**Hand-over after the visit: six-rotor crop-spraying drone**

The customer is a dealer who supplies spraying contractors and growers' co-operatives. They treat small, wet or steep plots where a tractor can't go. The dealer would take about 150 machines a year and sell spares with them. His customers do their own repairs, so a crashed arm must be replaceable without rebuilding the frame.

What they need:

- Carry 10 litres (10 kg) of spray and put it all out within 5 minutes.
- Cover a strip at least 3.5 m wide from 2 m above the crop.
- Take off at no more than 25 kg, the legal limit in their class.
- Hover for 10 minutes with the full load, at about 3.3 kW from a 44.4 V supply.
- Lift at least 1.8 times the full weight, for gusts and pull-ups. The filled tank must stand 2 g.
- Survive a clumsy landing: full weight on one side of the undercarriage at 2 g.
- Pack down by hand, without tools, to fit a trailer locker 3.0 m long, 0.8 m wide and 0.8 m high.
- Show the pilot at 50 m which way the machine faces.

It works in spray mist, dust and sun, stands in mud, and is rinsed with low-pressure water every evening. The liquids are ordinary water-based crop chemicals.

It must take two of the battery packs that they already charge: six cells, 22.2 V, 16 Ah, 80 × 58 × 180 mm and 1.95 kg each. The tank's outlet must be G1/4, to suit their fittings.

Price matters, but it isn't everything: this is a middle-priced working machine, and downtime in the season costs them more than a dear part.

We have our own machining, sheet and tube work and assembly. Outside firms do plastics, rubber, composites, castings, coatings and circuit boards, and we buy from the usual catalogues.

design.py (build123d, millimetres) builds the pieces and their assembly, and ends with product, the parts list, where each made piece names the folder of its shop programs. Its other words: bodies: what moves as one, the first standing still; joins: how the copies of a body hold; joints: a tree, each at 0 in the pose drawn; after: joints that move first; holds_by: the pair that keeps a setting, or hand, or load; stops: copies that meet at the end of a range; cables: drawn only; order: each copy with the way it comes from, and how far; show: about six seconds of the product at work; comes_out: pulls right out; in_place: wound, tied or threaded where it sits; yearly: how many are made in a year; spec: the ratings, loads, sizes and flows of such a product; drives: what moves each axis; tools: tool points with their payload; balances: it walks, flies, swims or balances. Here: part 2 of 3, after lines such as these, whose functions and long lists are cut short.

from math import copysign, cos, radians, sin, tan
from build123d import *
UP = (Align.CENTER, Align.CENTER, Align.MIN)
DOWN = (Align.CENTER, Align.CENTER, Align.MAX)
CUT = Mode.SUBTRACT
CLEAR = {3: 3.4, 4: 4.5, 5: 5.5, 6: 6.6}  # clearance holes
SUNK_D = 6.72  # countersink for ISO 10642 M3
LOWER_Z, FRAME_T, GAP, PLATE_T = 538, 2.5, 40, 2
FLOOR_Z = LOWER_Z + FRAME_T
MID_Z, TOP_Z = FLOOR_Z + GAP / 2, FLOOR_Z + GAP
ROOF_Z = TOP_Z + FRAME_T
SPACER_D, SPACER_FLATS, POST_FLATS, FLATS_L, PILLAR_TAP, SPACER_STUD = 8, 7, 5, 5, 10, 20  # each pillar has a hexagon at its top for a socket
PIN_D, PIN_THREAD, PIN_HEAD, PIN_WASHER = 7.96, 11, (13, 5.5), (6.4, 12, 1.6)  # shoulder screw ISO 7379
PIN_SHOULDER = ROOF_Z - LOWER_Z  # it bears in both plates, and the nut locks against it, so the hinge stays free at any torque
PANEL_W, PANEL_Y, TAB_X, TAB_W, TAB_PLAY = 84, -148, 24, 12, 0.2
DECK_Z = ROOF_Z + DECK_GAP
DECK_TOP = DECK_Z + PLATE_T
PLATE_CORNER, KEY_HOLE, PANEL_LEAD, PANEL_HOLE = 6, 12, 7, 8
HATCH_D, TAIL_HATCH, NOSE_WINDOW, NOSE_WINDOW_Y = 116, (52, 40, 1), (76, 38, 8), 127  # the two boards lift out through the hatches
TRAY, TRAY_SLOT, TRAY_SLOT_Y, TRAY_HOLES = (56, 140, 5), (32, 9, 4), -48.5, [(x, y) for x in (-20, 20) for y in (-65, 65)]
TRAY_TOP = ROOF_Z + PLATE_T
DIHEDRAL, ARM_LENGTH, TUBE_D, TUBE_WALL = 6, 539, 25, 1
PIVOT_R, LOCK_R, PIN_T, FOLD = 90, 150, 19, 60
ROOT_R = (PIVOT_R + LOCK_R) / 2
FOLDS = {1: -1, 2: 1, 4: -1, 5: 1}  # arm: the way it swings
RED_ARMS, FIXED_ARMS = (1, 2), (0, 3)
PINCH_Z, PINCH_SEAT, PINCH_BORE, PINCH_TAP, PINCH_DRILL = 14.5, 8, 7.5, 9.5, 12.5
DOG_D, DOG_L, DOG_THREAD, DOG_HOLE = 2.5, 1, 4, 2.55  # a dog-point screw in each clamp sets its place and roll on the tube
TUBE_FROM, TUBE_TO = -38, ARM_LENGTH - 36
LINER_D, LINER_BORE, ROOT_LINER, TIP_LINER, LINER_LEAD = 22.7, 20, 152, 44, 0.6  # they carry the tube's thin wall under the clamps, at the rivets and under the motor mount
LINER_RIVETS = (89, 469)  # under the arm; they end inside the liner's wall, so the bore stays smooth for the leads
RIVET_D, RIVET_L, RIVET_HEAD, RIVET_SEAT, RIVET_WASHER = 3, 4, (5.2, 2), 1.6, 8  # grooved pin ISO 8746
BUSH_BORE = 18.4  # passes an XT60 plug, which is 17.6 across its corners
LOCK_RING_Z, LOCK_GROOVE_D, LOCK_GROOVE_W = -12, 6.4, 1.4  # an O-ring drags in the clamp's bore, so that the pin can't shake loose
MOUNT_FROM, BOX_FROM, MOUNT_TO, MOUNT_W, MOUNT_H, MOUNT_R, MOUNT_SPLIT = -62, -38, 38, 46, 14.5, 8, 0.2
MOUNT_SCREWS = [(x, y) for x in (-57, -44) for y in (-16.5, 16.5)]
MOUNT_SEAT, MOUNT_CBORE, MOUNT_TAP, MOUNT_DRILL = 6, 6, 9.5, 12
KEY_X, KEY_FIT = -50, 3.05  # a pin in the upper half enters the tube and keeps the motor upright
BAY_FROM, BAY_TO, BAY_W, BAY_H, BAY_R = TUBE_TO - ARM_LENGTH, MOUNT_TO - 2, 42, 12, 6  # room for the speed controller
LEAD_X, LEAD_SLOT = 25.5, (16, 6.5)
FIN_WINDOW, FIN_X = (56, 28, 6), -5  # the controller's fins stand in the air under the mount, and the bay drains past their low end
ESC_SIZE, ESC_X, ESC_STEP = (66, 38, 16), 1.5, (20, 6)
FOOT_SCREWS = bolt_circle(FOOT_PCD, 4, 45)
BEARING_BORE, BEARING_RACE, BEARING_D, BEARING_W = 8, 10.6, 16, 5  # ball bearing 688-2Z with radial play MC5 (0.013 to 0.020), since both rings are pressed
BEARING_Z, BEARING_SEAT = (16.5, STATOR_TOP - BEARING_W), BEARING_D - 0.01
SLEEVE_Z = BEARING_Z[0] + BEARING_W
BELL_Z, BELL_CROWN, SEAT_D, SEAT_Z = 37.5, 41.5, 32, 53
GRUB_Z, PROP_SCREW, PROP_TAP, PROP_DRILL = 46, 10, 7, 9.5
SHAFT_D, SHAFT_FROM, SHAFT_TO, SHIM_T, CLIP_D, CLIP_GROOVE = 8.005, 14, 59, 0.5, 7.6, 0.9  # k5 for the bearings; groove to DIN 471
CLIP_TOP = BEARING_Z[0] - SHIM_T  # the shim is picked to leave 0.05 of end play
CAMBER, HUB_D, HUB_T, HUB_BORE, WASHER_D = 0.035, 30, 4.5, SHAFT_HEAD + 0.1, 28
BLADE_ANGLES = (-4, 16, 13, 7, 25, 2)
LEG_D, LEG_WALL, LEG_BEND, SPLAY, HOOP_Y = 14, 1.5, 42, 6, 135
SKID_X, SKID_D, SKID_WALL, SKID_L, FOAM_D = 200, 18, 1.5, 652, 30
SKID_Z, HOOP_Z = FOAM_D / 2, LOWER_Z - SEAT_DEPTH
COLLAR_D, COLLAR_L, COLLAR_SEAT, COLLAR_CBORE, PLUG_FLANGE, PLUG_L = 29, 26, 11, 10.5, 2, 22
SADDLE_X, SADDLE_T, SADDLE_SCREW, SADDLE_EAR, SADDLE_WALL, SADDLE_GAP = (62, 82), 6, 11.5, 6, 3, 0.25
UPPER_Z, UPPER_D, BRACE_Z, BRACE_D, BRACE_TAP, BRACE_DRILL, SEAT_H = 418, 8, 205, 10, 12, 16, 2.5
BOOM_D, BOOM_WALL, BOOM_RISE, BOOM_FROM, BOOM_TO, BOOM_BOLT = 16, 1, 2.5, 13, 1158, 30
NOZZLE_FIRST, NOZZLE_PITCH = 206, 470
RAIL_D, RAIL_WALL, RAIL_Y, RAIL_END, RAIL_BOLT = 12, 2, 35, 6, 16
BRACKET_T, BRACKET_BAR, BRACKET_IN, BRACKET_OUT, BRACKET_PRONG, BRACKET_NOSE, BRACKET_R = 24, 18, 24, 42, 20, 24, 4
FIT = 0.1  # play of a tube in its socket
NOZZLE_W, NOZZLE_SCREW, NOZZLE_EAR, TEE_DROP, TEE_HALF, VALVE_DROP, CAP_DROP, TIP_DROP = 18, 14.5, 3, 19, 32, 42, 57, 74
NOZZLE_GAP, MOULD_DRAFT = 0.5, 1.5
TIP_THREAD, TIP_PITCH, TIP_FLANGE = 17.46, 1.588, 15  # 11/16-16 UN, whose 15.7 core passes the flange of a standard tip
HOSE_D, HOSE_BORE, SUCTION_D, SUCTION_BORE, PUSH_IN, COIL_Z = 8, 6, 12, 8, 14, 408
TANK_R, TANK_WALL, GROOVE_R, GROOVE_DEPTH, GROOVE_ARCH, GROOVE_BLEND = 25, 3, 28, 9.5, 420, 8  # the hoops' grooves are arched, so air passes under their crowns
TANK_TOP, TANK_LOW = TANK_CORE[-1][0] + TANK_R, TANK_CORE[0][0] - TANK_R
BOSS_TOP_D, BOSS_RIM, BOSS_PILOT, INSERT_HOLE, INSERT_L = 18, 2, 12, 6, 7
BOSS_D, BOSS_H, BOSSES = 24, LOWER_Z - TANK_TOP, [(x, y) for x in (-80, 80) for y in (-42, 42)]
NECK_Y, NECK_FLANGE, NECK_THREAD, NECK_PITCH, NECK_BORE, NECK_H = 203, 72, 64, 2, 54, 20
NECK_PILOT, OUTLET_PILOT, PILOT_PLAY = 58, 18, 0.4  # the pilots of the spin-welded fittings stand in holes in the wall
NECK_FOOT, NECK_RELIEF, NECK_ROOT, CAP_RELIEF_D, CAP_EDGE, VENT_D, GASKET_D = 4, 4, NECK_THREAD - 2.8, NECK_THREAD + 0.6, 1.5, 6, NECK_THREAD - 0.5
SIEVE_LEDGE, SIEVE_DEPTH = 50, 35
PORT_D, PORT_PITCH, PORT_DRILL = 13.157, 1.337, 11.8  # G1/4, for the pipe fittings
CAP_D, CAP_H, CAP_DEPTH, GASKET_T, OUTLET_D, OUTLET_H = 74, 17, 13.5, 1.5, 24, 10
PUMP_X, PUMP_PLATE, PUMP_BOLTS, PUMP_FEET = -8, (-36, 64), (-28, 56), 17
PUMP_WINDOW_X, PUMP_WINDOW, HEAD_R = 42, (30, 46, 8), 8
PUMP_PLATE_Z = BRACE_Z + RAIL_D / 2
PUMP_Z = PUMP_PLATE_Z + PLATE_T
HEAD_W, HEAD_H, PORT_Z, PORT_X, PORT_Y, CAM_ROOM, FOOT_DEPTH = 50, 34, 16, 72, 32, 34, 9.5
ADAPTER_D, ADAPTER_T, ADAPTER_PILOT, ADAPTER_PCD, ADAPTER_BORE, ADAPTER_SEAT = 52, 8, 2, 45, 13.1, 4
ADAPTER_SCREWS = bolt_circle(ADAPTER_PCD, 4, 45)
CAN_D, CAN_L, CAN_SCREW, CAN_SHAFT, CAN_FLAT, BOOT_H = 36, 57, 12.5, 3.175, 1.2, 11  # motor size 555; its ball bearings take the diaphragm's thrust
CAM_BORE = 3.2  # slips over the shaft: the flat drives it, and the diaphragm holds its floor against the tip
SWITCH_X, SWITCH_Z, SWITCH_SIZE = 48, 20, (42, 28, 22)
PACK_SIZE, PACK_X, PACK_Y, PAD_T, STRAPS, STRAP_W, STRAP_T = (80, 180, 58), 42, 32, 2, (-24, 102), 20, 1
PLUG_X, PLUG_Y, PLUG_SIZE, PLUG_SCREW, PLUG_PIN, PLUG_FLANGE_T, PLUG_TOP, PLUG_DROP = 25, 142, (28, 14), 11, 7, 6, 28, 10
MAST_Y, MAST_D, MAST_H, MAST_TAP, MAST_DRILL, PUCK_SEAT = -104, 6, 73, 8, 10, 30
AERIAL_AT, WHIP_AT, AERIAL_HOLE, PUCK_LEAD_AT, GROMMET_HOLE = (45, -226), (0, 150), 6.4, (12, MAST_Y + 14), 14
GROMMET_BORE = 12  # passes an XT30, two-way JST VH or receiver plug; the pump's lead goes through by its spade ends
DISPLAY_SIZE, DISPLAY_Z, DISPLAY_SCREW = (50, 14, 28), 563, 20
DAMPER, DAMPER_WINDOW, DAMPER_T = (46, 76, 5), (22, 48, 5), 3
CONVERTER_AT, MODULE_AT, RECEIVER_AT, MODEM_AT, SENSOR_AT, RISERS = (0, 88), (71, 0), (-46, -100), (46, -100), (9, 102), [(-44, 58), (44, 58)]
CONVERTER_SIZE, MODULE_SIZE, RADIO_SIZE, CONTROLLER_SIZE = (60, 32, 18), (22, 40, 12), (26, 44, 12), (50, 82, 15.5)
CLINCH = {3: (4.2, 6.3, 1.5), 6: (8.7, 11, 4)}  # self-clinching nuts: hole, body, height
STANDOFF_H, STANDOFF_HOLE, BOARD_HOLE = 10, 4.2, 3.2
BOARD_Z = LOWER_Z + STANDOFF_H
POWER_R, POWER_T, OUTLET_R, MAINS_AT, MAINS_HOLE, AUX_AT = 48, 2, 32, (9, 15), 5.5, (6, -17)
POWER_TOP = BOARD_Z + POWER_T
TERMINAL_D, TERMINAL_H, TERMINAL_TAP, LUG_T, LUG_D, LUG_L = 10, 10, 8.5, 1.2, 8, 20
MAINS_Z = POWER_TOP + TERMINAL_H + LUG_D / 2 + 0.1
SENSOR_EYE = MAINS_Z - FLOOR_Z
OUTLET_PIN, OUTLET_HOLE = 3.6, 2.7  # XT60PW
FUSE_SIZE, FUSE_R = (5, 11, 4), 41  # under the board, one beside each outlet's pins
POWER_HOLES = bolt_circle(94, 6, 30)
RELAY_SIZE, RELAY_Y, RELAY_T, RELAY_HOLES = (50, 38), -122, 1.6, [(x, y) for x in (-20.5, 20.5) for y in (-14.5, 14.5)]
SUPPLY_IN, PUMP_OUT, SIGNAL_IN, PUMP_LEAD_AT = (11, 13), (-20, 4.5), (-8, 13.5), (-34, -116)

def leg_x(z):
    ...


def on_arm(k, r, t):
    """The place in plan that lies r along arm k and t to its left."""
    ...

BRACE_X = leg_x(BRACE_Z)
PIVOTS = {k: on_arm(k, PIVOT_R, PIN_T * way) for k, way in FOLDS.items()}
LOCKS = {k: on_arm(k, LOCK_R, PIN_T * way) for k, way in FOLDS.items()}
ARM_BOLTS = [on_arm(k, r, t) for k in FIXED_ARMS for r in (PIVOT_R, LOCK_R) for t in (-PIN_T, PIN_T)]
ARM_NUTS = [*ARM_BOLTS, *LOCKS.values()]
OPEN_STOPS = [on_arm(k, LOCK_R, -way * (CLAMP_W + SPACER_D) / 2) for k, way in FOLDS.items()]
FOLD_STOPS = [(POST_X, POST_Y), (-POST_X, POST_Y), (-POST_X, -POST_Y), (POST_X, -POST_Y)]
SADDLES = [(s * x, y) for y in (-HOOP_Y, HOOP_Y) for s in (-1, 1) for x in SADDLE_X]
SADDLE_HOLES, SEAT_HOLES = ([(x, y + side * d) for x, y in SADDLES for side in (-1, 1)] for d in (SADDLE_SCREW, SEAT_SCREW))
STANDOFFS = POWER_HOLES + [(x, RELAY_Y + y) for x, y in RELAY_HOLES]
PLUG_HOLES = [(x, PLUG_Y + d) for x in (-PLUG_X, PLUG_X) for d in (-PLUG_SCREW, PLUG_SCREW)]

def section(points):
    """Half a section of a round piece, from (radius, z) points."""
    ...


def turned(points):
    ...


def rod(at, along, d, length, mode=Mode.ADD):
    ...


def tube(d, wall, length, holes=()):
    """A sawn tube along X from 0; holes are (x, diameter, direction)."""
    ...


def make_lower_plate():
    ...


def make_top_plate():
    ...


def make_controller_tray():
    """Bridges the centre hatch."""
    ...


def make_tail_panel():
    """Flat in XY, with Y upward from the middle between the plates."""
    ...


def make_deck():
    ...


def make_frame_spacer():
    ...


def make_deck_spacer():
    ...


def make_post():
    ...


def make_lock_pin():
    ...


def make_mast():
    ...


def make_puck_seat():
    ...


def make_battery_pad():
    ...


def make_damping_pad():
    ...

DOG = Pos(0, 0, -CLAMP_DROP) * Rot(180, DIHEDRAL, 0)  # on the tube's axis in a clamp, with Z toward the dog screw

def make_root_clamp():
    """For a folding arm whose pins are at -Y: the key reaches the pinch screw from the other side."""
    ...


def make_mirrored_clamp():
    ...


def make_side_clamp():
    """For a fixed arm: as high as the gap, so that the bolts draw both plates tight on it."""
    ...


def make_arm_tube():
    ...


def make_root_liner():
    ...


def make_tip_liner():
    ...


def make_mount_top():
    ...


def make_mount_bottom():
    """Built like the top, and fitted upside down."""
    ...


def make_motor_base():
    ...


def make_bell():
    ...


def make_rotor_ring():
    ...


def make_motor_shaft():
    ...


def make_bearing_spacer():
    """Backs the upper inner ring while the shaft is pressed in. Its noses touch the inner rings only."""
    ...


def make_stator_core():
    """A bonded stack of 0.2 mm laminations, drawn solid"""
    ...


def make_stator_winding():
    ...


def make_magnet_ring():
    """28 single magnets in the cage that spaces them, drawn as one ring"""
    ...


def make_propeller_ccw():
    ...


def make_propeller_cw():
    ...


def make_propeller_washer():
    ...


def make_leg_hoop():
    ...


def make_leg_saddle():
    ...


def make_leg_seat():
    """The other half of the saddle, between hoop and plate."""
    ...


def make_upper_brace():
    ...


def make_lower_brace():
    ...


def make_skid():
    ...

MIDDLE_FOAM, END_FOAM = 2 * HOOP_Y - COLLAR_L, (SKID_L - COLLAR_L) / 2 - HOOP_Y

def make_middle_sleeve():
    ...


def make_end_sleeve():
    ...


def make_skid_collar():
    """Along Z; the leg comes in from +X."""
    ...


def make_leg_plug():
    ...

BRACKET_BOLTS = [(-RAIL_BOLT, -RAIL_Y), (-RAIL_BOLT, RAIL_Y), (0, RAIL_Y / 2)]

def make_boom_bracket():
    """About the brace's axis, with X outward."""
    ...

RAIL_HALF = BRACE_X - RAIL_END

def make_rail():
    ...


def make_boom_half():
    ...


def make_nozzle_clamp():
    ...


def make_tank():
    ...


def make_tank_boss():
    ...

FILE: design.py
def make_filler_neck():
    r, root, start, pilot = NECK_THREAD / 2, NECK_ROOT / 2, NECK_FOOT + NECK_RELIEF, (NECK_PILOT - PILOT_PLAY) / 2
    return turned([(NECK_BORE / 2, 0), (SIEVE_LEDGE / 2, 0), (SIEVE_LEDGE / 2, -TANK_WALL), (pilot, -TANK_WALL), (pilot, 0), (NECK_FLANGE / 2, 0), (NECK_FLANGE / 2, NECK_FOOT), (root, NECK_FOOT), (root, start), (r, start), (r, NECK_H - r + root), (root, NECK_H), (NECK_BORE / 2, NECK_H)])


def make_filler_cap():
    r, relief, end = NECK_THREAD / 2, CAP_RELIEF_D / 2, CAP_DEPTH - NECK_RELIEF
    return turned([(r, 0), (CAP_D / 2, 0), (CAP_D / 2, CAP_H - CAP_EDGE), (CAP_D / 2 - CAP_EDGE, CAP_H), (VENT_D / 2, CAP_H), (VENT_D / 2, CAP_DEPTH), (relief, CAP_DEPTH), (relief, end), (r, end)])


def make_cap_gasket():
    return turned([(NECK_BORE / 2 - 1, 0), (GASKET_D / 2, 0), (GASKET_D / 2, GASKET_T), (NECK_BORE / 2 - 1, GASKET_T)])


def make_tank_outlet():
    """Hangs under the tank's low point, tapped G1/4."""
    pilot, top = (OUTLET_PILOT - PILOT_PLAY) / 2, OUTLET_H + TANK_WALL
    return turned([(PORT_D / 2, 0), (OUTLET_D / 2 - 1, 0), (OUTLET_D / 2, 1), (OUTLET_D / 2, OUTLET_H), (pilot, OUTLET_H), (pilot, top), (PORT_D / 2, top)])


def make_pump_plate():
    with BuildPart() as part:
        with BuildSketch():
            with Locations((sum(PUMP_PLATE) / 2, 0)):
                RectangleRounded(PUMP_PLATE[1] - PUMP_PLATE[0], 2 * RAIL_Y + RAIL_D, 5)
            with Locations((PUMP_WINDOW_X, 0)):
                RectangleRounded(*PUMP_WINDOW, mode=CUT)
        extrude(amount=PLATE_T)
        with Locations(*((x, y) for x in PUMP_BOLTS for y in (-RAIL_Y, RAIL_Y))):
            Hole(CLEAR[3] / 2)
        with Locations((PUMP_X, 0)), GridLocations(2 * PUMP_FEET, 2 * PUMP_FEET, 2, 2):
            Hole(CLEAR[4] / 2)
    return part.part


def make_pump_adapter():
    r, pilot = ADAPTER_D / 2, (CAM_ROOM - FIT) / 2
    with BuildPart() as part:
        revolve(section([(ADAPTER_BORE / 2, -ADAPTER_PILOT), (pilot - 0.5, -ADAPTER_PILOT), (pilot, 0.5 - ADAPTER_PILOT), (pilot, 0), (r, 0), (r, ADAPTER_T), (ADAPTER_BORE / 2, ADAPTER_T)]), Axis.Z)
        with Locations(*ADAPTER_SCREWS, (-CAN_SCREW, 0), (CAN_SCREW, 0)):
            Hole(CLEAR[3] / 2)
        with Locations((-CAN_SCREW, 0, ADAPTER_T - ADAPTER_SEAT), (CAN_SCREW, 0, ADAPTER_T - ADAPTER_SEAT)):
            Cylinder(MOUNT_CBORE / 2, ADAPTER_T, align=DOWN, mode=CUT)
    return part.part


# ---------------------------------------------------------------- boards
def make_power_board():
    with BuildPart() as part:
        with BuildSketch():
            RegularPolygon(POWER_R, 6, major_radius=False, rotation=30)
        extrude(amount=POWER_T)
        with Locations(*POWER_HOLES):
            Hole(BOARD_HOLE / 2)
        with Locations(*(on_arm(k, OUTLET_R, t) for k in range(6) for t in (-OUTLET_PIN, OUTLET_PIN))):
            Hole(OUTLET_HOLE / 2)
        with Locations(MAINS_AT, (-MAINS_AT[0], MAINS_AT[1])):
            Hole(MAINS_HOLE / 2)
    return part.part


def make_pump_board():
    with BuildPart() as part:
        Box(*RELAY_SIZE, RELAY_T, align=UP)
        with Locations(*RELAY_HOLES):
            Hole(BOARD_HOLE / 2)
    return part.part


# ---------------------------------------------------------------- bought pieces
def screw(head, m, length, key):
    with BuildPart() as part:
        revolve(section([(0, -length), (m / 2 - 0.35, -length), (m / 2, 0.35 - length), *head, (0, head[-1][1])]), Axis.Z)
        with BuildSketch(Plane.XY.offset(head[-1][1])):
            RegularPolygon(key / 2, 6, major_radius=False)
        extrude(amount=-0.4 * m, mode=CUT)
    return part.part


def make_cap_screw(m, length):
    r, key = {3: (2.75, 2.5), 4: (3.5, 3), 6: (5, 5)}[m]
    return screw([(m / 2, 0), (r, 0), (r, 0.9 * m), (0.9 * r, m)], m, length, key)


def make_button_screw(m, length):
    r = 0.95 * m
    return screw([(m / 2, 0), (r, 0), (r, 0.08 * m), (0.9 * r, 0.22 * m), (0.42 * r, 0.55 * m)], m, length, 0.6 * m)


def make_countersunk_screw(length):
    return screw([(1.5, -1.86), (SUNK_D / 2, 0)], 3, length, 2)


def make_set_screw(m, length):
    return screw([(m / 2, 0)], m, length, m / 2)


def make_dog_screw():
    with BuildPart() as part:
        add(make_set_screw(4, DOG_THREAD))
        rod((0, 0, -DOG_THREAD), (0, 0, -1), DOG_D, DOG_L)
    return part.part


def make_rivet():
    r, (d, height) = RIVET_D / 2, RIVET_HEAD
    with BuildPart() as part:
        revolve(section([(0, -RIVET_L), (r - 0.3, -RIVET_L), (r, 0.5 - RIVET_L), (r, 0), (d / 2, 0), (d / 2, height), (0, height)]), Axis.Z)
        fillet(part.edges().sort_by(Axis.Z)[-1], height - 0.3)
    return part.part


def make_arm_pin():
    r, head, height = PIN_D / 2, PIN_HEAD[0] / 2, PIN_HEAD[1]
    return screw([(3, -PIN_SHOULDER), (r - 0.3, -PIN_SHOULDER), (r, 0.3 - PIN_SHOULDER), (r, 0), (head, 0), (head, height - 0.5), (head - 0.5, height)], 6, PIN_SHOULDER + PIN_THREAD, 4)


def make_o_ring(bore, cord):
    with BuildPart() as part:
        Torus((bore + cord) / 2, cord / 2)
    return part.part


def make_nut(m, flats, height, collar=0):
    with BuildPart() as part:
        with BuildSketch():
            RegularPolygon(flats / 2, 6, major_radius=False)
        extrude(amount=height)
        if collar:
            Cylinder(0.47 * flats, height + collar, align=UP)
        Hole(m / 2)
    return part.part


def make_ring(bore, d, height, z=0):
    return turned([(bore / 2, z), (d / 2, z), (d / 2, z + height), (bore / 2, z + height)])


def make_clinch_nut(m):
    shank, body, height = CLINCH[m]
    return turned([(m / 2, -0.9), (shank / 2, -0.9), (shank / 2, 0), (body / 2, 0), (body / 2, height), (m / 2, height)])


def make_circlip():
    with BuildPart() as part:
        with BuildSketch():
            with Locations((-0.3, 0)):
                Circle(5)
            with Locations((5.4, -1.9), (5.4, 1.9)):
                Circle(1.3)
                Circle(0.6, mode=CUT)
            Circle(CLIP_D / 2, mode=CUT)
            Rectangle(8, 1, align=(Align.MIN, Align.CENTER), mode=CUT)
        extrude(amount=0.8)
    return part.part


def saddle_washer(bore, d, tube_d, seat):
    """Its cope lies on a tube along Y through the origin."""
    with BuildPart() as part:
        add(make_ring(bore, d, seat + 3, tube_d / 2 - 3))
        rod((0, -tube_d, 0), (0, 1, 0), tube_d, 2 * tube_d, CUT)
    return part.part


def make_saddle_washer():
    return saddle_washer(CLEAR[4], 12, LEG_D, SEAT_H)


def make_rivet_washer():
    return saddle_washer(RIVET_D + 0.2, RIVET_WASHER, TUBE_D, RIVET_SEAT)


def make_grommet(panel):
    bore, neck, rim = GROMMET_BORE / 2, GROMMET_HOLE / 2, GROMMET_HOLE / 2 + 1.2
    return turned([(bore, -1.2), (rim, -1.2), (rim, 0), (neck, 0), (neck, panel), (rim, panel), (rim, panel + 1.2), (bore, panel + 1.2)])


def make_edge_strip(window, panel):
    """A U-section that lines a window all round."""
    with BuildPart() as part:
        for grow, z, height in ((2, -1, 1), (0, 0, panel), (2, panel, 1)):
            with BuildSketch(Plane.XY.offset(z)):
                RectangleRounded(window[0] + 2 * grow, window[1] + 2 * grow, window[2] + grow)
                RectangleRounded(window[0] - 2, window[1] - 2, window[2] - 1, mode=CUT)
            extrude(amount=height)
    return part.part


def make_tube_bush():
    """Rounds the mouth where the leads enter an arm."""
    r, bore = LINER_BORE / 2 + 0.15, BUSH_BORE / 2
    return turned([(bore, -0.5), (bore + 1, -1.5), (TUBE_D / 2, -1.5), (TUBE_D / 2, 0), (r, 0), (r, 5), (r - 0.5, 6), (bore, 6)])


def make_filler_sieve():
    """Its rim stands on the ledge in the neck, under the cap's gasket. The mesh in its windows is left out"""
    rim, cup = NECK_BORE / 2 - 0.3, SIEVE_LEDGE / 2 - 0.5
    with BuildPart() as part:
        revolve(section([(0, -SIEVE_DEPTH), (cup - 2, -SIEVE_DEPTH), (cup, 0), (rim, 0), (rim, NECK_H - 0.5), (rim - 1.2, NECK_H - 0.5), (rim - 1.2, 1.2), (cup - 1.2, 1.2), (cup - 3.2, 1.2 - SIEVE_DEPTH), (0, 1.2 - SIEVE_DEPTH)]), Axis.Z)
        with Locations((0, 0, -SIEVE_DEPTH / 2)), PolarLocations(cup, 6):
            Box(12, 18, SIEVE_DEPTH - 8, mode=CUT)
    return part.part


def make_breather_valve():
    """In the filler cap: the duckbill lets air in as the tank drains, the umbrella lets it out in the sun."""
    r = VENT_D / 2
    return turned([(0.75, CAP_DEPTH - 5), (1.5, CAP_DEPTH - 5), (r + 0.6, CAP_DEPTH), (r, CAP_DEPTH), (r, CAP_H), (r + 3, CAP_H), (r, CAP_H + 1.6), (0.75, CAP_H + 2)])


def make_lead_bush():
    """Lines the slot in the motor mount, from inside the bay."""
    length, width = LEAD_SLOT
    with BuildPart() as part:
        for grow, height in ((0.3, MOUNT_H - BAY_H), (2.4, -1.2)):
            with BuildSketch():
                SlotOverall(length + grow, width + grow, rotation=90)
                SlotOverall(length - 2.5, width - 2.5, rotation=90, mode=CUT)
            extrude(amount=height)
    return part.part


def make_tube_plug(d, wall, head):
    r = d / 2 - wall + 0.2
    return turned([(0, 2), (0, 4), (head / 2 - 2, 4), (head / 2, 2), (head / 2, 0), (r, 0), (r, -11), (r - 1, -12), (r - 2, -12), (r - 2, 2)])


def module(length, width, height, r=3, edge=1):
    """A cased unit that stands on z = 0."""
    with BuildPart() as part:
        with BuildSketch():
            RectangleRounded(length, width, r)
        extrude(amount=height)
        chamfer(part.faces().sort_by(Axis.Z)[-1].edges(), edge)
    return part.part


def make_speed_controller():
    """Stands on its heat sink, fins down. The supply enters at -X, and the phases leave the step."""
    length, width, height = ESC_SIZE
    with BuildPart() as part:
        add(module(length, width, height, 4))
        with Locations((length / 2, 0, height)):
            Box(2 * ESC_STEP[0], width, 2 * ESC_STEP[1], mode=CUT)
        with Locations((FIN_X - ESC_X, 0)), GridLocations(0, 3.5, 1, 7):
            Box(FIN_WINDOW[0] - 10, 1.5, MOUNT_H - BAY_H, align=DOWN)
    return part.part


def make_converter():
    return module(*CONVERTER_SIZE)


def make_power_module():
    return module(*MODULE_SIZE)


def make_radio():
    return module(*RADIO_SIZE)


def make_flight_controller():
    width, length, height = CONTROLLER_SIZE
    with BuildPart() as part:
        add(module(width, length, height, 6, 1.5))
        with Locations((-28, 0), (28, 0)):
            Cylinder(5, 40, mode=CUT)
        with Locations((0, -length / 2, 7), (0, length / 2, 7)):
            Box(41, 8, 8, mode=CUT)  # outputs and radios at the tail, supply and sensors at the nose
    return part.part


def make_battery():
    width, length, height = PACK_SIZE
    with BuildPart() as part:
        with BuildSketch(Plane.XZ), Locations((0, height / 2)):
            RectangleRounded(width, height, 8)
        extrude(amount=length / 2, both=True)
        fillet([e for f in part.faces().filter_by(Axis.Y) for e in f.edges()], 3)
    return part.part


def make_battery_strap():
    """Round both packs and under the deck, from the deck's underside."""
    width, top = 2 * PACK_X + PACK_SIZE[0], PLATE_T + PAD_T + PACK_SIZE[2]
    with BuildPart() as part:
        with BuildSketch(Plane.XZ) as band:
            Rectangle(width, top, align=(Align.CENTER, Align.MIN))
            fillet(band.vertices().group_by(Axis.Y)[-1], 8)
            hollow = band.sketch_local
            offset(amount=STRAP_T)
            add(hollow, mode=CUT)
        extrude(amount=STRAP_W / 2, both=True)
    return part.part


def make_battery_plug():
    """A mated QS8 pair; the flange lies under the deck, at z = 0."""
    with BuildPart() as part:
        with BuildSketch():
            RectangleRounded(PLUG_SIZE[0] + 2, 2 * PLUG_SCREW + 8, 4)
        extrude(amount=-PLUG_FLANGE_T)
        with Locations((0, 0, -PLUG_DROP)):
            add(module(*PLUG_SIZE, PLUG_DROP + PLUG_TOP))
        with Locations((0, -PLUG_SCREW), (0, PLUG_SCREW)):
            Hole(1.5)
    return part.part


def make_mains_terminal():
    """Stands on the board, with its pin in the plated hole."""
    r, pin = TERMINAL_D / 2, MAINS_HOLE / 2 - 0.05
    return turned([(0, -POWER_T - 1), (pin, -POWER_T - 1), (pin, 0), (r, 0), (r, TERMINAL_H), (2.5, TERMINAL_H), (2.5, TERMINAL_H - TERMINAL_TAP), (0, TERMINAL_H - TERMINAL_TAP)])


def make_mains_lug():
    """Its barrel points toward +Y."""
    with BuildPart() as part:
        Cylinder(TERMINAL_D / 2, LUG_T, align=UP)
        Box(LUG_D - 1, LUG_L / 2, LUG_T, align=(Align.CENTER, Align.MIN, Align.MIN))
        rod((0, LUG_L, MAINS_Z - POWER_TOP - TERMINAL_H), (0, -1, 0), LUG_D, LUG_L / 2 + 2)
        Hole(CLEAR[5] / 2)
    return part.part


def make_outlet_plug():
    """A mated XT60 pair that lies on the board, with its leads toward +X."""
    with BuildPart() as part:
        with BuildSketch(Plane.YZ.offset(-2)):
            Polygon((-7.8, 0), (7.8, 0), (7.8, 8.2), (-5.3, 8.2), (-7.8, 5.7), align=None)
        extrude(amount=25)
    return part.part


def make_arm_fuse():
    return module(*FUSE_SIZE, 0.5, 0.2)


def make_current_sensor():
    with BuildPart() as part:
        add(module(24, 12, SENSOR_EYE + 8))
        rod((0, -6, SENSOR_EYE), (0, 1, 0), 11, 12, CUT)
    return part.part


def make_display():
    """Faces +Z, with its back on z = 0."""
    width, depth, height = DISPLAY_SIZE
    with BuildPart() as part:
        add(module(width, height, depth))
        with Locations((0, 0, depth)):
            Box(21, 20, 2, mode=CUT)
        rod((0, PANEL_LEAD, 0), (0, 0, -1), PANEL_HOLE - 0.6, 5)  # its socket stands through the panel
        with Locations((-DISPLAY_SCREW, 0), (DISPLAY_SCREW, 0)):
            Cylinder(1.5, 8, align=UP, mode=CUT)
    return part.part


def make_display_window():
    return module(21, 20, 1, 0.5, 0.2)


def make_puck():
    with BuildPart() as part:
        Cylinder(25, 11, align=UP)
        fillet(part.edges().sort_by(Axis.Z)[-1], 6)
    return part.part


def make_aerial(length, d):
    return turned([(0, -8), (3, -8), (3, 0), (5, 0), (5, 14), (d / 2 + 0.5, 20), (d / 2, length - 2), (d / 2 - 1.5, length), (0, length)])


def make_pump_head():
    """Valves and diaphragm lie in the chamber; the pressure switch sits over the outlet."""
    with BuildPart() as part:
        add(module(HEAD_W, HEAD_W, HEAD_H, HEAD_R, 0.5))
        rod((0, 0, PORT_Z), (1, 0, 0), 15, PORT_X)
        rod((0, 0, PORT_Z), (0, 1, 0), 20, PORT_Y)
        with Locations((SWITCH_X, 0, SWITCH_Z)):
            add(module(*SWITCH_SIZE, 5, 3))
        rod((0, 0, HEAD_H), (0, 0, -1), CAM_ROOM, 13, CUT)
        rod((0, 0, PORT_Z - 4), (0, 0, 1), 30, 8, CUT)
        rod((0, 0, PORT_Z), (1, 0, 0), HOSE_BORE, PORT_X, CUT)
        rod((PORT_X, 0, PORT_Z), (-1, 0, 0), HOSE_D, PUSH_IN, CUT)
        rod((0, 0, PORT_Z), (0, 1, 0), 7, PORT_Y, CUT)
        rod((0, PORT_Y, PORT_Z), (0, -1, 0), PORT_D, 11, CUT)
        with GridLocations(2 * PUMP_FEET, 2 * PUMP_FEET, 2, 2):
            Cylinder(2, FOOT_DEPTH, align=UP, mode=CUT)
        with Locations(*((x, y, HEAD_H) for x, y in ADAPTER_SCREWS)):
            Cylinder(1.5, 10, align=DOWN, mode=CUT)
    return part.part


def make_wobble_cam():
    with BuildPart() as part:
        with Locations((0, 0, HEAD_H - 3)):
            Cylinder(6, 5, align=DOWN)
        with Locations(Pos(1, 0, HEAD_H - 9.5) * Rot(0, 5, 0)):
            Cylinder(12, 4)
        with BuildSketch(Plane.XY.offset(HEAD_H)):
            Circle(CAM_BORE / 2)
            split(bisect_by=Plane.YZ.offset(CAN_FLAT + (CAM_BORE - CAN_SHAFT) / 2), keep=Keep.BOTTOM)
        extrude(amount=-10, mode=CUT)
    return part.part


def make_pump_motor():
    """Its face is z = 0, and its shaft points down."""
    r, bore = CAN_D / 2, CAN_SHAFT / 2 + 0.03
    with BuildPart() as part:
        revolve(section([(bore, -4), (6.5, -4), (6.5, 0), (r, 0), (r, CAN_L - 1), (r - 1, CAN_L), (0, CAN_L), (0, CAN_L - 1), (bore, CAN_L - 1), (bore, CAN_L - 6), (13, CAN_L - 6), (13, 7), (bore, 7)]), Axis.Z)
        with Locations((-CAN_SCREW, 0), (CAN_SCREW, 0)):
            Cylinder(1.5, 6, align=UP, mode=CUT)
    return part.part


def make_pump_armature():
    r, tip = CAN_SHAFT / 2, -ADAPTER_T - 10
    with BuildPart() as part:
        revolve(section([(0, tip), (r, tip), (r, 7.1), (4, 7.1), (4, 10), (12.5, 10), (12.5, 41), (5, 41), (5, CAN_L - 6.1), (r, CAN_L - 6.1), (r, CAN_L - 2), (0, CAN_L - 2)]), Axis.Z)
        with Locations((CAN_FLAT, 0, tip)):
            Box(1, CAN_SHAFT, 9, align=(Align.MIN, Align.CENTER, Align.MIN), mode=CUT)  # the flat that drives the cam
    return part.part


def make_terminal_boot():
    """Stretched over the end of the can. Its neck, under the tank's low point, is sealed round the leads with neutral-cure silicone."""
    r = CAN_D / 2
    return turned([(r - 1, -6), (r + 1.2, -6), (r + 1.2, 1), (7, BOOT_H), (3.5, BOOT_H), (3.5, BOOT_H - 1.5), (6.4, BOOT_H - 1.5), (r - 1, 0)])


STRAINER_L = 46


def make_strainer():
    """Along Z from its shoulder: a G1/4 nipple, the bowl with its screen, and a push-in socket."""
    return turned([(3.5, -10), (PORT_D / 2, -10), (PORT_D / 2, 0), (10, 0), (15, 5), (15, 24), (9, 30), (9, STRAINER_L), (SUCTION_D / 2, STRAINER_L), (SUCTION_D / 2, STRAINER_L - PUSH_IN), (4, STRAINER_L - PUSH_IN), (4, 28), (13, 23), (13, 6), (3.5, 2)])


ELBOW_DROP, ELBOW_L, ELBOW_THREAD = 10, 46, 10
COCK_Y, COCK_D, COCK_BODY, COCK_LEVER = 20, 13, 20, 20  # shuts the tank off for the strainer, and drains it through the hose


def make_outlet_elbow():
    with BuildPart() as part:
        Cylinder(PORT_D / 2, ELBOW_THREAD, align=UP)
        Cylinder(9, ELBOW_DROP + 6, align=DOWN)
        rod((0, 0, -ELBOW_DROP), (0, 1, 0), 17, ELBOW_L)
        rod((-COCK_BODY / 2, COCK_Y, -ELBOW_DROP), (1, 0, 0), COCK_BODY, COCK_BODY)
        rod((2 - COCK_BODY / 2, COCK_Y, -ELBOW_DROP), (1, 0, 0), COCK_D, COCK_BODY, CUT)
        rod((0, 0, ELBOW_THREAD), (0, 0, -1), SUCTION_BORE, ELBOW_THREAD + ELBOW_DROP + 4, CUT)
        rod((0, 0, -ELBOW_DROP), (0, 1, 0), SUCTION_BORE - 1, ELBOW_L, CUT)
        rod((0, ELBOW_L, -ELBOW_DROP), (0, -1, 0), SUCTION_D, PUSH_IN, CUT)
    return part.part


def make_cock_plug():
    """Along X, and open: its lever lies along the hose."""
    with BuildPart() as part:
        rod((2 - COCK_BODY / 2, 0, 0), (1, 0, 0), COCK_D - 0.02, COCK_BODY + 2)
        with Locations((COCK_BODY / 2 + 1, 0, 0)):
            Box(3, COCK_LEVER, 7, align=(Align.MIN, Align.MIN, Align.CENTER))
        rod((0, -COCK_D, 0), (0, 1, 0), SUCTION_BORE - 1, 2 * COCK_D, CUT)
    return part.part


FEED_TEE = 21


def make_feed_tee():
    ports = ((1, 0, 0), (-1, 0, 0), (0, 0, 1))
    with BuildPart() as part:
        rod((-FEED_TEE, 0, 0), (1, 0, 0), 13, 2 * FEED_TEE)
        rod((0, 0, 0), ports[2], 12, FEED_TEE)
        rod((-FEED_TEE, 0, 0), (1, 0, 0), HOSE_BORE, 2 * FEED_TEE, CUT)
        rod((0, 0, 0), ports[2], HOSE_BORE - 1, FEED_TEE, CUT)
        for way in ports:
            rod(Vector(way) * FEED_TEE, -Vector(way), HOSE_D, PUSH_IN, CUT)
    return part.part

def nozzle_body(through):
    """About the boom's axis, with X outward: saddle, push-in ports, anti-drip valve and the thread for the cap."""
    with BuildPart() as part:
        with Locations((0, 0, -NOZZLE_GAP)):
            Box(NOZZLE_W, 2 * NOZZLE_SCREW + 8, 11, align=DOWN)
        rod((0, 0, -10), (0, 0, -1), 17, CAP_DROP - 10)
        rod((0, 0, -CAP_DROP), (0, 0, -1), TIP_THREAD, 10)
        rod((-TEE_HALF, 0, -TEE_DROP), (1, 0, 0), 12.5, 2 * TEE_HALF if through else TEE_HALF)
        rod((0, 0, -VALVE_DROP), (-1, 0, 0), 16, 20)
        with BuildSketch(Plane((-18, 0, -VALVE_DROP), z_dir=(-1, 0, 0))):
            Circle(12)
            with PolarLocations(12.8, 12):
                Circle(1.8, mode=CUT)
        extrude(amount=15)
        rod((-NOZZLE_W, 0, 0), (1, 0, 0), BOOM_D, 2 * NOZZLE_W, CUT)
        rod((-TEE_HALF, 0, -TEE_DROP), (1, 0, 0), HOSE_BORE, 2 * TEE_HALF if through else TEE_HALF + 3, CUT)
        rod((0, 0, -TEE_DROP), (0, 0, -1), 5, TIP_DROP, CUT)
        for side in (-1, 1) if through else (-1,):
            rod((side * TEE_HALF, 0, -TEE_DROP), (-side, 0, 0), HOSE_D, PUSH_IN, CUT)
        with Locations((0, -NOZZLE_SCREW), (0, NOZZLE_SCREW)):
            Cylinder(1.5, 10, align=DOWN, mode=CUT)
    return part.part


def make_nozzle_tee():
    return nozzle_body(True)


def make_nozzle_elbow():
    return nozzle_body(False)


def make_nozzle_cap():
    seat, r = -CAP_DROP - 12, TIP_THREAD / 2
    with BuildPart() as part:
        revolve(section([(r, -CAP_DROP - 1), (11, -CAP_DROP - 1), (11.5, seat), (8, -TIP_DROP), (4.6, -TIP_DROP), (4.6, seat), (r, seat)]), Axis.Z)
        with Locations((-12, 0, seat + 5), (12, 0, seat + 5)):
            Box(4, 3, 10)
    return part.part


def make_nozzle_tip():
    seat = -CAP_DROP - 12
    with BuildPart() as part:
        revolve(section([(2.5, seat + 2), (TIP_FLANGE / 2, seat + 2), (TIP_FLANGE / 2, seat), (4.5, seat), (4.5, -TIP_DROP - 3), (3, -TIP_DROP - 5), (0.6, -TIP_DROP - 5), (0.6, -TIP_DROP - 2), (2.5, -TIP_DROP)]), Axis.Z)
        with Locations((0, 0, -TIP_DROP - 5)):
            Box(10, 1.4, 2.4, mode=CUT)  # fans the jet along the boom
    return part.part


def hose(start, out, through, end, into, d=HOSE_D, bore=HOSE_BORE):
    """From the mouth of one push-in port, through the points, to the mouth of another."""
    start, out, end, into = Vector(start), Vector(out).normalized(), Vector(end), Vector(into).normalized()
    with BuildPart() as part:
        with BuildLine() as path:
            Line(start - out * PUSH_IN, start + out * 2)
            Spline(start + out * 2, *through, end - into * 2, tangents=(out, into), tangent_scalars=(1, 1))
            Line(end - into * 2, end + into * PUSH_IN)
        with BuildSketch(Plane(start - out * PUSH_IN, z_dir=out)):
            Circle(d / 2)
            Circle(bore / 2, mode=CUT)
        sweep(path=path.wire())
    return part.part


# ---------------------------------------------------------------- places
ARMS = [Rot(0, 0, 60 * k) * Pos(ROOT_R, 0, MID_Z) * Rot(0, -DIHEDRAL, 0) for k in range(6)]
MOTORS = [arm * Pos(ARM_LENGTH, 0, 0) for arm in ARMS]
ROTORS = [motor * Rot(0, 0, angle) for motor, angle in zip(MOTORS, BLADE_ANGLES)]
CLAMPS = [Rot(0, 0, 60 * k) * Pos(r, 0, MID_Z) * Rot(0, flip, 0) for k in range(6) for r, flip in ((PIVOT_R, 0), (LOCK_R, 180))]
CLAMP_ARMS = {"Root clamp": [k for k in FOLDS if FOLDS[k] < 0], "Mirrored clamp": [k for k in FOLDS if FOLDS[k] > 0], "Side clamp": list(FIXED_ARMS)}
CLAMP_PLACES = {name: [clamp for k in arms for clamp in CLAMPS[2 * k:2 * k + 2]] for name, arms in CLAMP_ARMS.items()}
PINCHES = [clamp * Rot(0, 0, 180 * (i // 2 in CLAMP_ARMS["Mirrored clamp"])) for i, clamp in enumerate(CLAMPS)]
BLACK_ARMS = [k for k in range(6) if k not in RED_ARMS]
FLIP = Rot(180, 0, 0)
SIDES = [Location(), Rot(0, 0, 180)]  # right, left
BRACKETS = [side * Pos(BRACE_X, 0, BRACE_Z) for side in SIDES]
BOOMS = [bracket * Rot(0, -BOOM_RISE, 0) for bracket in BRACKETS]
NOZZLES = [boom * Pos(NOZZLE_FIRST + i * NOZZLE_PITCH, 0, 0) for boom in BOOMS for i in range(3)]
SKIDS = [side * Pos(SKID_X, 0, SKID_Z) * Rot(0, -SPLAY, 0) * Rot(0, 0, 90) for side in SIDES]  # X along the skid, Z up the legs
FEET = [skid * Pos(x, 0, 0) for skid in SKIDS for x in (-HOOP_Y, HOOP_Y)]
BRACES = {z: [side * Pos(leg_x(z), 0, z) * Rot(0, -SPLAY, 0) * Rot(0, 0, 90) for side in SIDES] for z in (UPPER_Z, BRACE_Z)}
BRACE_ENDS = [place * Rot(0, 0, turn) * Pos(HOOP_Y, 0, 0) * Rot(0, 90, 0) * Rot(0, 0, 90) for z in BRACES for place in BRACES[z] for turn in (0, 180)]
SADDLE_PLACES = [Pos(x - SADDLE_T / 2, y, HOOP_Z) * Rot(0, 0, -90) * Rot(-90, 0, 0) for x, y in SADDLES]
PUMP = Pos(PUMP_X, 0, PUMP_Z)
CAN = PUMP * Pos(0, 0, HEAD_H + ADAPTER_T)
STRAINER = PUMP * Pos(0, PORT_Y, PORT_Z) * Rot(-90, 0, 0)
ELBOW = Pos(0, 0, TANK_LOW - OUTLET_H)
COCK = ELBOW * Pos(0, COCK_Y, -ELBOW_DROP)
TERMINALS = [(side * MAINS_AT[0], MAINS_AT[1]) for side in (1, -1)]
FEED = Pos(6, -52, 190) * Rot(22, 0, 0)
DISPLAY = Pos(0, PANEL_Y - PLATE_T / 2, DISPLAY_Z) * Rot(90, 0, 0)
PUCK_Z = DECK_TOP + MAST_H
NECK_TOP = TANK_TOP + NECK_H
CAP = Pos(0, NECK_Y, NECK_TOP + 0.8 * GASKET_T - CAP_DEPTH)  # squeezes the gasket by a fifth


def point(place, x=0, y=0, z=0):
    return [round(v, 3) for v in (place * Pos(x, y, z)).position]


def way(place, x=0, y=0, z=1):
    return [round(v, 5) for v in (place * Pos(x, y, z)).position - place.position]


def make_suction_hose():
    return hose(point(ELBOW, 0, ELBOW_L, -ELBOW_DROP), (0, 1, 0), [(-2, 94, 323), (-6, 124, 270)], point(STRAINER, z=STRAINER_L), (0, -1, 0), SUCTION_D, SUCTION_BORE)


def make_delivery_hose():
    """Its slack is coiled beside the near right leg."""
    coil = [(165 + 33 * cos(radians(a)), -HOOP_Y - 12 - min(max(a - 120, 0) / 18, 10), COIL_Z + 40 * sin(radians(a))) for a in range(-60, 481, 60)]
    return hose(point(PUMP, PORT_X, 0, PORT_Z), (1, 0, 0), [(106, -42, 256), (150, -143, 342), *coil, (108, -156, 410), (57, -108, 315)], point(FEED, z=FEED_TEE), way(FEED, z=-1))


def feed_hose(side):
    nozzle = NOZZLES[0 if side > 0 else 3]
    return hose(point(FEED, side * FEED_TEE), (side, 0, 0), [(side * 90, -52, 204), (side * 165, -53, 221), (side * 215, -44, 218), (side * 300, -12, 198)], point(nozzle, -TEE_HALF, 0, -TEE_DROP), way(nozzle, 1, 0, 0))


def make_right_hose():
    return feed_hose(1)


def make_left_hose():
    return feed_hose(-1)


def make_boom_hose():
    return tube(HOSE_D, (HOSE_D - HOSE_BORE) / 2, NOZZLE_PITCH - 2 * (TEE_HALF - PUSH_IN))


def at(places, z, turn=Location()):
    return [Pos(x, y, z) * turn for x, y in places]


def each(places, shape, *offsets):
    return [place * step * shape for place in places for step in offsets or [Location()]]


RAIL_BOLT_PLACES = [bracket * Pos(x, y, 0) for bracket in BRACKETS for x, y in BRACKET_BOLTS]
PUMP_BOLT_PLACES = [(x, y) for x in PUMP_BOLTS for y in (-RAIL_Y, RAIL_Y)]
FOOT_PLACES = [(PUMP_X + x, y) for x in (-PUMP_FEET, PUMP_FEET) for y in (-PUMP_FEET, PUMP_FEET)]

if __name__ == "__main__":
    mount_top, mount_bottom, deck_spacer = make_mount_top(), make_mount_bottom(), make_deck_spacer()
    nut3, nut4 = make_nut(3, 5.5, 2.4, 1.6), make_nut(4, 7, 3.2, 1.8)
    along_x, along_y = Rot(0, 90, 0), Rot(-90, 0, 0)
    assembly = Compound(children=[
        Pos(0, 0, LOWER_Z) * make_lower_plate(),  # Lower plate-1
        Pos(0, 0, TOP_Z) * make_top_plate(),  # Top plate-1
        Pos(0, PANEL_Y + PLATE_T / 2, MID_Z) * Rot(90, 0, 0) * make_tail_panel(),  # Tail panel-1
        Pos(0, 0, DECK_Z) * make_deck(),  # Deck-1
        *each(at(OPEN_STOPS + FOLD_STOPS, FLOOR_Z), make_frame_spacer()),  # Frame spacer
        *each(at(OPEN_STOPS + FOLD_STOPS, LOWER_Z, FLIP), make_button_screw(4, 10)),  # Lower plate screw
        *each(at(OPEN_STOPS + FOLD_STOPS, ROOF_Z + (SPACER_STUD - FRAME_T) / 2), make_set_screw(4, SPACER_STUD)),  # Spacer stud
        *each(at(PIVOTS.values(), ROOF_Z), make_arm_pin()),  # Arm pin
        *each(at(PIVOTS.values(), LOWER_Z, FLIP), make_ring(*PIN_WASHER)),  # Pivot washer
        *each(at(PIVOTS.values(), LOWER_Z - PIN_WASHER[2], FLIP), make_nut(6, 10, 5.2, 1.8)),  # Pivot nut
        *each(at(ARM_BOLTS, ROOF_Z), make_cap_screw(6, 50)),  # Arm bolt
        *each(at(OPEN_STOPS, ROOF_Z), deck_spacer),  # Deck spacer
        *each(at(FOLD_STOPS, ROOF_Z), deck_spacer),  # Red spacer
        *each(at(OPEN_STOPS, DECK_TOP), make_button_screw(4, 10)),  # Deck screw
        *each(at(FOLD_STOPS, DECK_TOP), make_post()),  # Post
        *each(at(LOCKS.values(), ROOF_Z), make_lock_pin()),  # Lock pin
        *each(at(LOCKS.values(), ROOF_Z + LOCK_RING_Z), make_o_ring(6, 1)),  # Lock O-ring
        *each(at(ARM_NUTS, LOWER_Z, FLIP), make_clinch_nut(6)),  # Arm nut
        *each(CLAMP_PLACES["Root clamp"], make_root_clamp()),  # Root clamp
        *each(CLAMP_PLACES["Mirrored clamp"], make_mirrored_clamp()),  # Mirrored clamp
        *each(CLAMP_PLACES["Side clamp"], make_side_clamp()),  # Side clamp
        *each(CLAMPS, make_dog_screw(), DOG * Pos(0, 0, TUBE_D / 2 + DOG_THREAD)),  # Dog screw
        *each(PINCHES, make_cap_screw(4, 16), Pos(0, PINCH_SEAT, PINCH_Z) * along_y),  # Pinch screw
        *each(ARMS, make_arm_tube(), Pos(TUBE_FROM, 0, 0)),  # Arm tube
        *each(ARMS, make_root_liner(), Pos(TUBE_FROM, 0, 0) * along_x),  # Root liner
        *each(ARMS, make_tip_liner(), Pos(TUBE_TO - TIP_LINER, 0, 0) * along_x),  # Tip liner
        *each(ARMS, make_tube_bush(), Pos(TUBE_FROM, 0, 0) * along_x),  # Tube bush
        *each(ARMS, make_rivet_washer(), *(Pos(x, 0, 0) * FLIP * Rot(0, 0, 90) for x in LINER_RIVETS)),  # Rivet washer
        *each(ARMS, make_rivet(), *(Pos(x, 0, -TUBE_D / 2 - RIVET_SEAT) * FLIP for x in LINER_RIVETS)),  # Liner rivet
        *each([MOTORS[k] for k in BLACK_ARMS], mount_top),  # Mount top
        *each([MOTORS[k] for k in RED_ARMS], mount_top),  # Red mount top
        *each([MOTORS[k] for k in BLACK_ARMS], mount_bottom, FLIP),  # Mount bottom
        *each([MOTORS[k] for k in RED_ARMS], mount_bottom, FLIP),  # Red mount bottom
        *each(MOTORS, make_rivet(), Pos(KEY_X, 0, MOUNT_H)),  # Mount pin
        *each(MOTORS, make_cap_screw(3, 12), *at(MOUNT_SCREWS, -MOUNT_SEAT, FLIP)),  # Mount screw
        *each(MOTORS, make_speed_controller(), Pos(ESC_X, 0, -BAY_H)),  # Speed controller
        *each(MOTORS, make_lead_bush(), Pos(LEAD_X, 0, BAY_H)),  # Lead bush
        *each(MOTORS, make_motor_base()),  # Motor base
        *each(MOTORS, make_button_screw(4, 10), *at(FOOT_SCREWS, BAY_H, FLIP)),  # Motor screw
        *each(MOTORS, make_stator_core()),  # Stator core
        *each(MOTORS, make_stator_winding()),  # Stator winding
        *each(MOTORS, make_ring(BEARING_RACE, BEARING_D, BEARING_W), *(Pos(0, 0, z) for z in BEARING_Z)),  # Bearing outer ring
        *each(ROTORS, make_ring(BEARING_BORE, BEARING_RACE, BEARING_W), *(Pos(0, 0, z) for z in BEARING_Z)),  # Bearing inner ring
        *each(ROTORS, make_bearing_spacer(), Pos(0, 0, SLEEVE_Z)),  # Bearing spacer
        *each(ROTORS, make_motor_shaft()),  # Motor shaft
        *each(ROTORS, make_ring(BEARING_BORE + 0.1, 10, SHIM_T), Pos(0, 0, CLIP_TOP)),  # Shaft shim
        *each(ROTORS, make_circlip(), Pos(0, 0, CLIP_TOP - 0.85)),  # Circlip
        *each(ROTORS, make_bell()),  # Bell
        *each(ROTORS, make_set_screw(3, 8), Pos(0, 11.5, GRUB_Z) * along_y),  # Bell set screw
        *each(ROTORS, make_rotor_ring()),  # Rotor ring
        *each(ROTORS, make_magnet_ring()),  # Magnet ring
        *each(ROTORS[0::2], make_propeller_cw(), Pos(0, 0, SEAT_Z)),  # Propeller CW
        *each(ROTORS[1::2], make_propeller_ccw(), Pos(0, 0, SEAT_Z)),  # Propeller CCW
        *each(ROTORS, make_propeller_washer(), Pos(0, 0, SEAT_Z + HUB_T)),  # Propeller washer
        *each(ROTORS, make_cap_screw(3, 12), *(Pos(x, 0, SEAT_Z + HUB_T + PLATE_T) for x in (-PROP_SCREW, PROP_SCREW))),  # Propeller screw
        *each([Pos(0, -HOOP_Y, 0), Pos(0, HOOP_Y, 0)], make_leg_hoop()),  # Leg hoop
        *each(SADDLE_PLACES, make_leg_seat()),  # Leg seat
        *each(SADDLE_PLACES, make_leg_saddle()),  # Leg saddle
        *each(at(SEAT_HOLES, FLOOR_Z), make_countersunk_screw(10)),  # Seat screw
        *each(at(SADDLE_HOLES, HOOP_Z - SADDLE_GAP - SADDLE_EAR, FLIP), make_button_screw(3, 12)),  # Saddle screw
        *each(BRACES[UPPER_Z], make_upper_brace()),  # Upper brace
        *each(BRACES[BRACE_Z], make_lower_brace()),  # Lower brace
        *each(BRACE_ENDS, make_saddle_washer()),  # Saddle washer
        *each(BRACE_ENDS, make_cap_screw(4, 25), Pos(0, 0, LEG_D / 2 + SEAT_H)),  # Brace screw
        *each(SKIDS, make_skid(), Pos(-SKID_L / 2, 0, 0)),  # Skid
        *each(SKIDS, make_middle_sleeve(), Pos(-MIDDLE_FOAM / 2, 0, 0)),  # Middle sleeve
        *each(SKIDS, make_end_sleeve(), Pos(-SKID_L / 2, 0, 0), Pos(SKID_L / 2 - END_FOAM, 0, 0)),  # End sleeve
        *each(SKIDS, make_tube_plug(SKID_D, SKID_WALL, 24), Pos(-SKID_L / 2, 0, 0) * Rot(0, -90, 0), Pos(SKID_L / 2, 0, 0) * along_x),  # Skid plug
        *each(FEET, make_skid_collar(), Rot(0, -90, 0)),  # Skid collar
        *each(FEET, make_leg_plug(), Pos(0, 0, COLLAR_SEAT)),  # Leg plug
        *each(FEET, make_button_screw(5, 35), Pos(0, 0, -COLLAR_SEAT) * FLIP),  # Skid screw
        *each(BRACKETS, make_boom_bracket()),  # Boom bracket
        *each(at([(-RAIL_HALF, -RAIL_Y), (-RAIL_HALF, RAIL_Y)], BRACE_Z), make_rail()),  # Rail
        *each(RAIL_BOLT_PLACES, make_button_screw(3, 30), Pos(0, 0, BRACKET_T / 2)),  # Bracket bolt
        *each(RAIL_BOLT_PLACES, nut3, Pos(0, 0, -BRACKET_T / 2) * FLIP),  # Bracket nut
        *each(BOOMS, make_boom_half(), Pos(BOOM_FROM, 0, 0)),  # Boom half
        *each(BOOMS, make_button_screw(4, 30), Pos(BOOM_BOLT, BRACKET_NOSE / 2, 0) * along_y),  # Boom bolt
        *each(BOOMS, nut4, Pos(BOOM_BOLT, -BRACKET_NOSE / 2, 0) * Rot(90, 0, 0)),  # Boom nut
        *each(BOOMS, make_tube_plug(BOOM_D, BOOM_WALL, BOOM_D), Pos(BOOM_TO, 0, 0) * along_x),  # Boom plug
        *each([NOZZLES[i] for i in (0, 1, 3, 4)], make_nozzle_tee()),  # Nozzle tee
        *each([NOZZLES[i] for i in (2, 5)], make_nozzle_elbow()),  # Nozzle elbow
        *each(NOZZLES, make_nozzle_clamp(), Pos(-NOZZLE_W / 2, 0, 0) * Rot(0, 0, 90) * Rot(90, 0, 0)),  # Nozzle clamp
        *each(NOZZLES, make_cap_screw(3, 12), *(Pos(0, y, NOZZLE_GAP + NOZZLE_EAR) for y in (-NOZZLE_SCREW, NOZZLE_SCREW))),  # Nozzle screw
        *each(NOZZLES, make_nozzle_cap()),  # Nozzle cap
        *each(NOZZLES, make_nozzle_tip()),  # Nozzle tip
        *each([NOZZLES[i] for i in (0, 1, 3, 4)], make_boom_hose(), Pos(TEE_HALF - PUSH_IN, 0, -TEE_DROP)),  # Boom hose
        FEED * make_feed_tee(),  # Feed tee-1
        make_right_hose(),  # Right hose-1
        make_left_hose(),  # Left hose-1
        make_delivery_hose(),  # Delivery hose-1
        make_suction_hose(),  # Suction hose-1
        make_tank(),  # Tank-1
        *each(at(BOSSES, TANK_TOP), make_tank_boss()),  # Tank boss
        *each(at(BOSSES, LOWER_Z), make_ring(5, INSERT_HOLE, INSERT_L, -INSERT_L)),  # Tank insert
        *each(at(BOSSES, FLOOR_Z), make_button_screw(5, 8)),  # Tank screw
        Pos(0, NECK_Y, TANK_TOP) * make_filler_neck(),  # Filler neck-1
        Pos(0, NECK_Y, TANK_TOP) * make_filler_sieve(),  # Filler sieve-1
        Pos(0, NECK_Y, NECK_TOP) * make_cap_gasket(),  # Cap gasket-1
        CAP * make_filler_cap(),  # Filler cap-1
        CAP * make_breather_valve(),  # Breather valve-1
        ELBOW * make_tank_outlet(),  # Tank outlet-1
        ELBOW * make_outlet_elbow(),  # Outlet elbow-1
        COCK * make_cock_plug(),  # Cock plug-1
        Pos(0, 0, PUMP_PLATE_Z) * make_pump_plate(),  # Pump plate-1
        *each(at(PUMP_BOLT_PLACES, PUMP_PLATE_Z + PLATE_T), make_button_screw(3, 20)),  # Pump plate bolt
        *each(at(PUMP_BOLT_PLACES, BRACE_Z - RAIL_D / 2, FLIP), nut3),  # Pump plate nut
        *each(at(FOOT_PLACES, PUMP_PLATE_Z, FLIP), make_button_screw(4, 10)),  # Pump screw
        PUMP * make_pump_head(),  # Pump head-1
        PUMP * make_wobble_cam(),  # Wobble cam-1
        PUMP * Pos(0, 0, HEAD_H) * make_pump_adapter(),  # Pump adapter-1
        *each([CAN], make_cap_screw(3, 16), *at(ADAPTER_SCREWS, 0)),  # Adapter screw
        *each([CAN], make_cap_screw(3, 8), *at([(-CAN_SCREW, 0), (CAN_SCREW, 0)], -ADAPTER_SEAT, FLIP)),  # Pump motor screw
        CAN * make_pump_motor(),  # Pump motor-1
        CAN * make_pump_armature(),  # Pump armature-1
        CAN * Pos(0, 0, CAN_L) * make_terminal_boot(),  # Terminal boot-1
        STRAINER * make_strainer(),  # Strainer-1
        *each(at(STANDOFFS, LOWER_Z), make_ring(3, STANDOFF_HOLE, STANDOFF_H)),  # Board standoff
        Pos(0, 0, BOARD_Z) * make_power_board(),  # Power board-1
        *each(at(POWER_HOLES, BOARD_Z + POWER_T), make_button_screw(3, 8)),  # Power board screw
        *each([Rot(0, 0, 60 * k) for k in range(6)], make_outlet_plug(), Pos(OUTLET_R, 0, BOARD_Z + POWER_T)),  # Outlet plug
        *each([Rot(0, 0, 60 * k) for k in range(6)], make_arm_fuse(), Pos(FUSE_R, 0, BOARD_Z) * FLIP),  # Arm fuse
        Pos(0, RELAY_Y, BOARD_Z) * make_pump_board(),  # Pump board-1
        *each([Pos(0, RELAY_Y, 0)], make_button_screw(3, 8), *at(RELAY_HOLES, BOARD_Z + RELAY_T)),  # Pump board screw
        *each(at([PUMP_LEAD_AT], LOWER_Z) + at(RISERS, TOP_Z), make_grommet(FRAME_T)),  # Plate grommet
        Pos(0, NOSE_WINDOW_Y, TOP_Z) * make_edge_strip(NOSE_WINDOW, FRAME_T),  # Window strip-1
        *each(at(TERMINALS, POWER_TOP), make_mains_terminal()),  # Mains terminal
        *each(at(TERMINALS, POWER_TOP + TERMINAL_H), make_mains_lug()),  # Mains lug
        *each(at(TERMINALS, POWER_TOP + TERMINAL_H + LUG_T), make_button_screw(5, 8)),  # Lug screw
        Pos(*PUCK_LEAD_AT, DECK_Z) * make_grommet(PLATE_T),  # Deck grommet-1
        Pos(*SENSOR_AT, FLOOR_Z) * make_current_sensor(),  # Current sensor-1
        Pos(0, 0, ROOF_Z) * make_controller_tray(),  # Controller tray-1
        Pos(0, TRAY_SLOT_Y, ROOF_Z) * make_edge_strip(TRAY_SLOT, PLATE_T),  # Tray strip-1
        *each(at(TRAY_HOLES, TOP_Z, FLIP), make_clinch_nut(3)),  # Tray nut
        *each(at(TRAY_HOLES, TRAY_TOP), make_button_screw(3, 6)),  # Tray screw
        Pos(0, 0, TRAY_TOP) * make_damping_pad(),  # Damping pad-1
        Pos(0, 0, TRAY_TOP + DAMPER_T) * make_flight_controller(),  # Flight controller-1
        Pos(*CONVERTER_AT, ROOF_Z) * make_converter(),  # Converter-1
        Pos(*MODULE_AT, ROOF_Z) * make_power_module(),  # Power module-1
        Pos(*RECEIVER_AT, ROOF_Z) * make_radio(),  # Receiver-1
        Pos(*MODEM_AT, ROOF_Z) * make_radio(),  # Telemetry radio-1
        DISPLAY * make_display(),  # Display-1
        DISPLAY * Pos(0, 0, DISPLAY_SIZE[1] - 1) * make_display_window(),  # Display window-1
        *each([DISPLAY], make_button_screw(3, 8), *at([(-DISPLAY_SCREW, 0), (DISPLAY_SCREW, 0)], -PLATE_T, FLIP)),  # Display screw
        Pos(0, MAST_Y, DECK_TOP) * make_mast(),  # Mast-1
        Pos(0, MAST_Y, DECK_Z) * FLIP * make_button_screw(3, 8),  # Mast screw-1
        Pos(0, MAST_Y, PUCK_Z) * make_puck_seat(),  # Puck seat-1
        Pos(0, MAST_Y, PUCK_Z + FRAME_T) * make_countersunk_screw(8),  # Puck screw-1
        Pos(0, MAST_Y, PUCK_Z + FRAME_T) * make_puck(),  # Satellite receiver-1
        Pos(*AERIAL_AT, DECK_Z) * FLIP * make_aerial(122, 6),  # Telemetry aerial-1
        Pos(*WHIP_AT, DECK_TOP) * make_aerial(60, 4),  # Receiver aerial-1
        *each([Pos(*AERIAL_AT, DECK_TOP), Pos(*WHIP_AT, DECK_Z) * FLIP], make_nut(6, 10, 3.2)),  # Aerial nut
        *each(at([(-PLUG_X, PLUG_Y), (PLUG_X, PLUG_Y)], DECK_Z), make_battery_plug()),  # Battery plug
        *each(at(PLUG_HOLES, DECK_TOP), make_button_screw(3, 8)),  # Plug screw
        Pos(0, PACK_Y, DECK_TOP) * make_battery_pad(),  # Battery pad-1
        *each(at([(-PACK_X, PACK_Y), (PACK_X, PACK_Y)], DECK_TOP + PAD_T), make_battery()),  # Battery
        *each([Pos(0, y, DECK_Z) for y in STRAPS], make_battery_strap()),  # Battery strap
    ])


def copies(name, *which):
    return [f"{name}-{i}" for i in which]


def first(name, count):
    return copies(name, *range(1, count + 1))
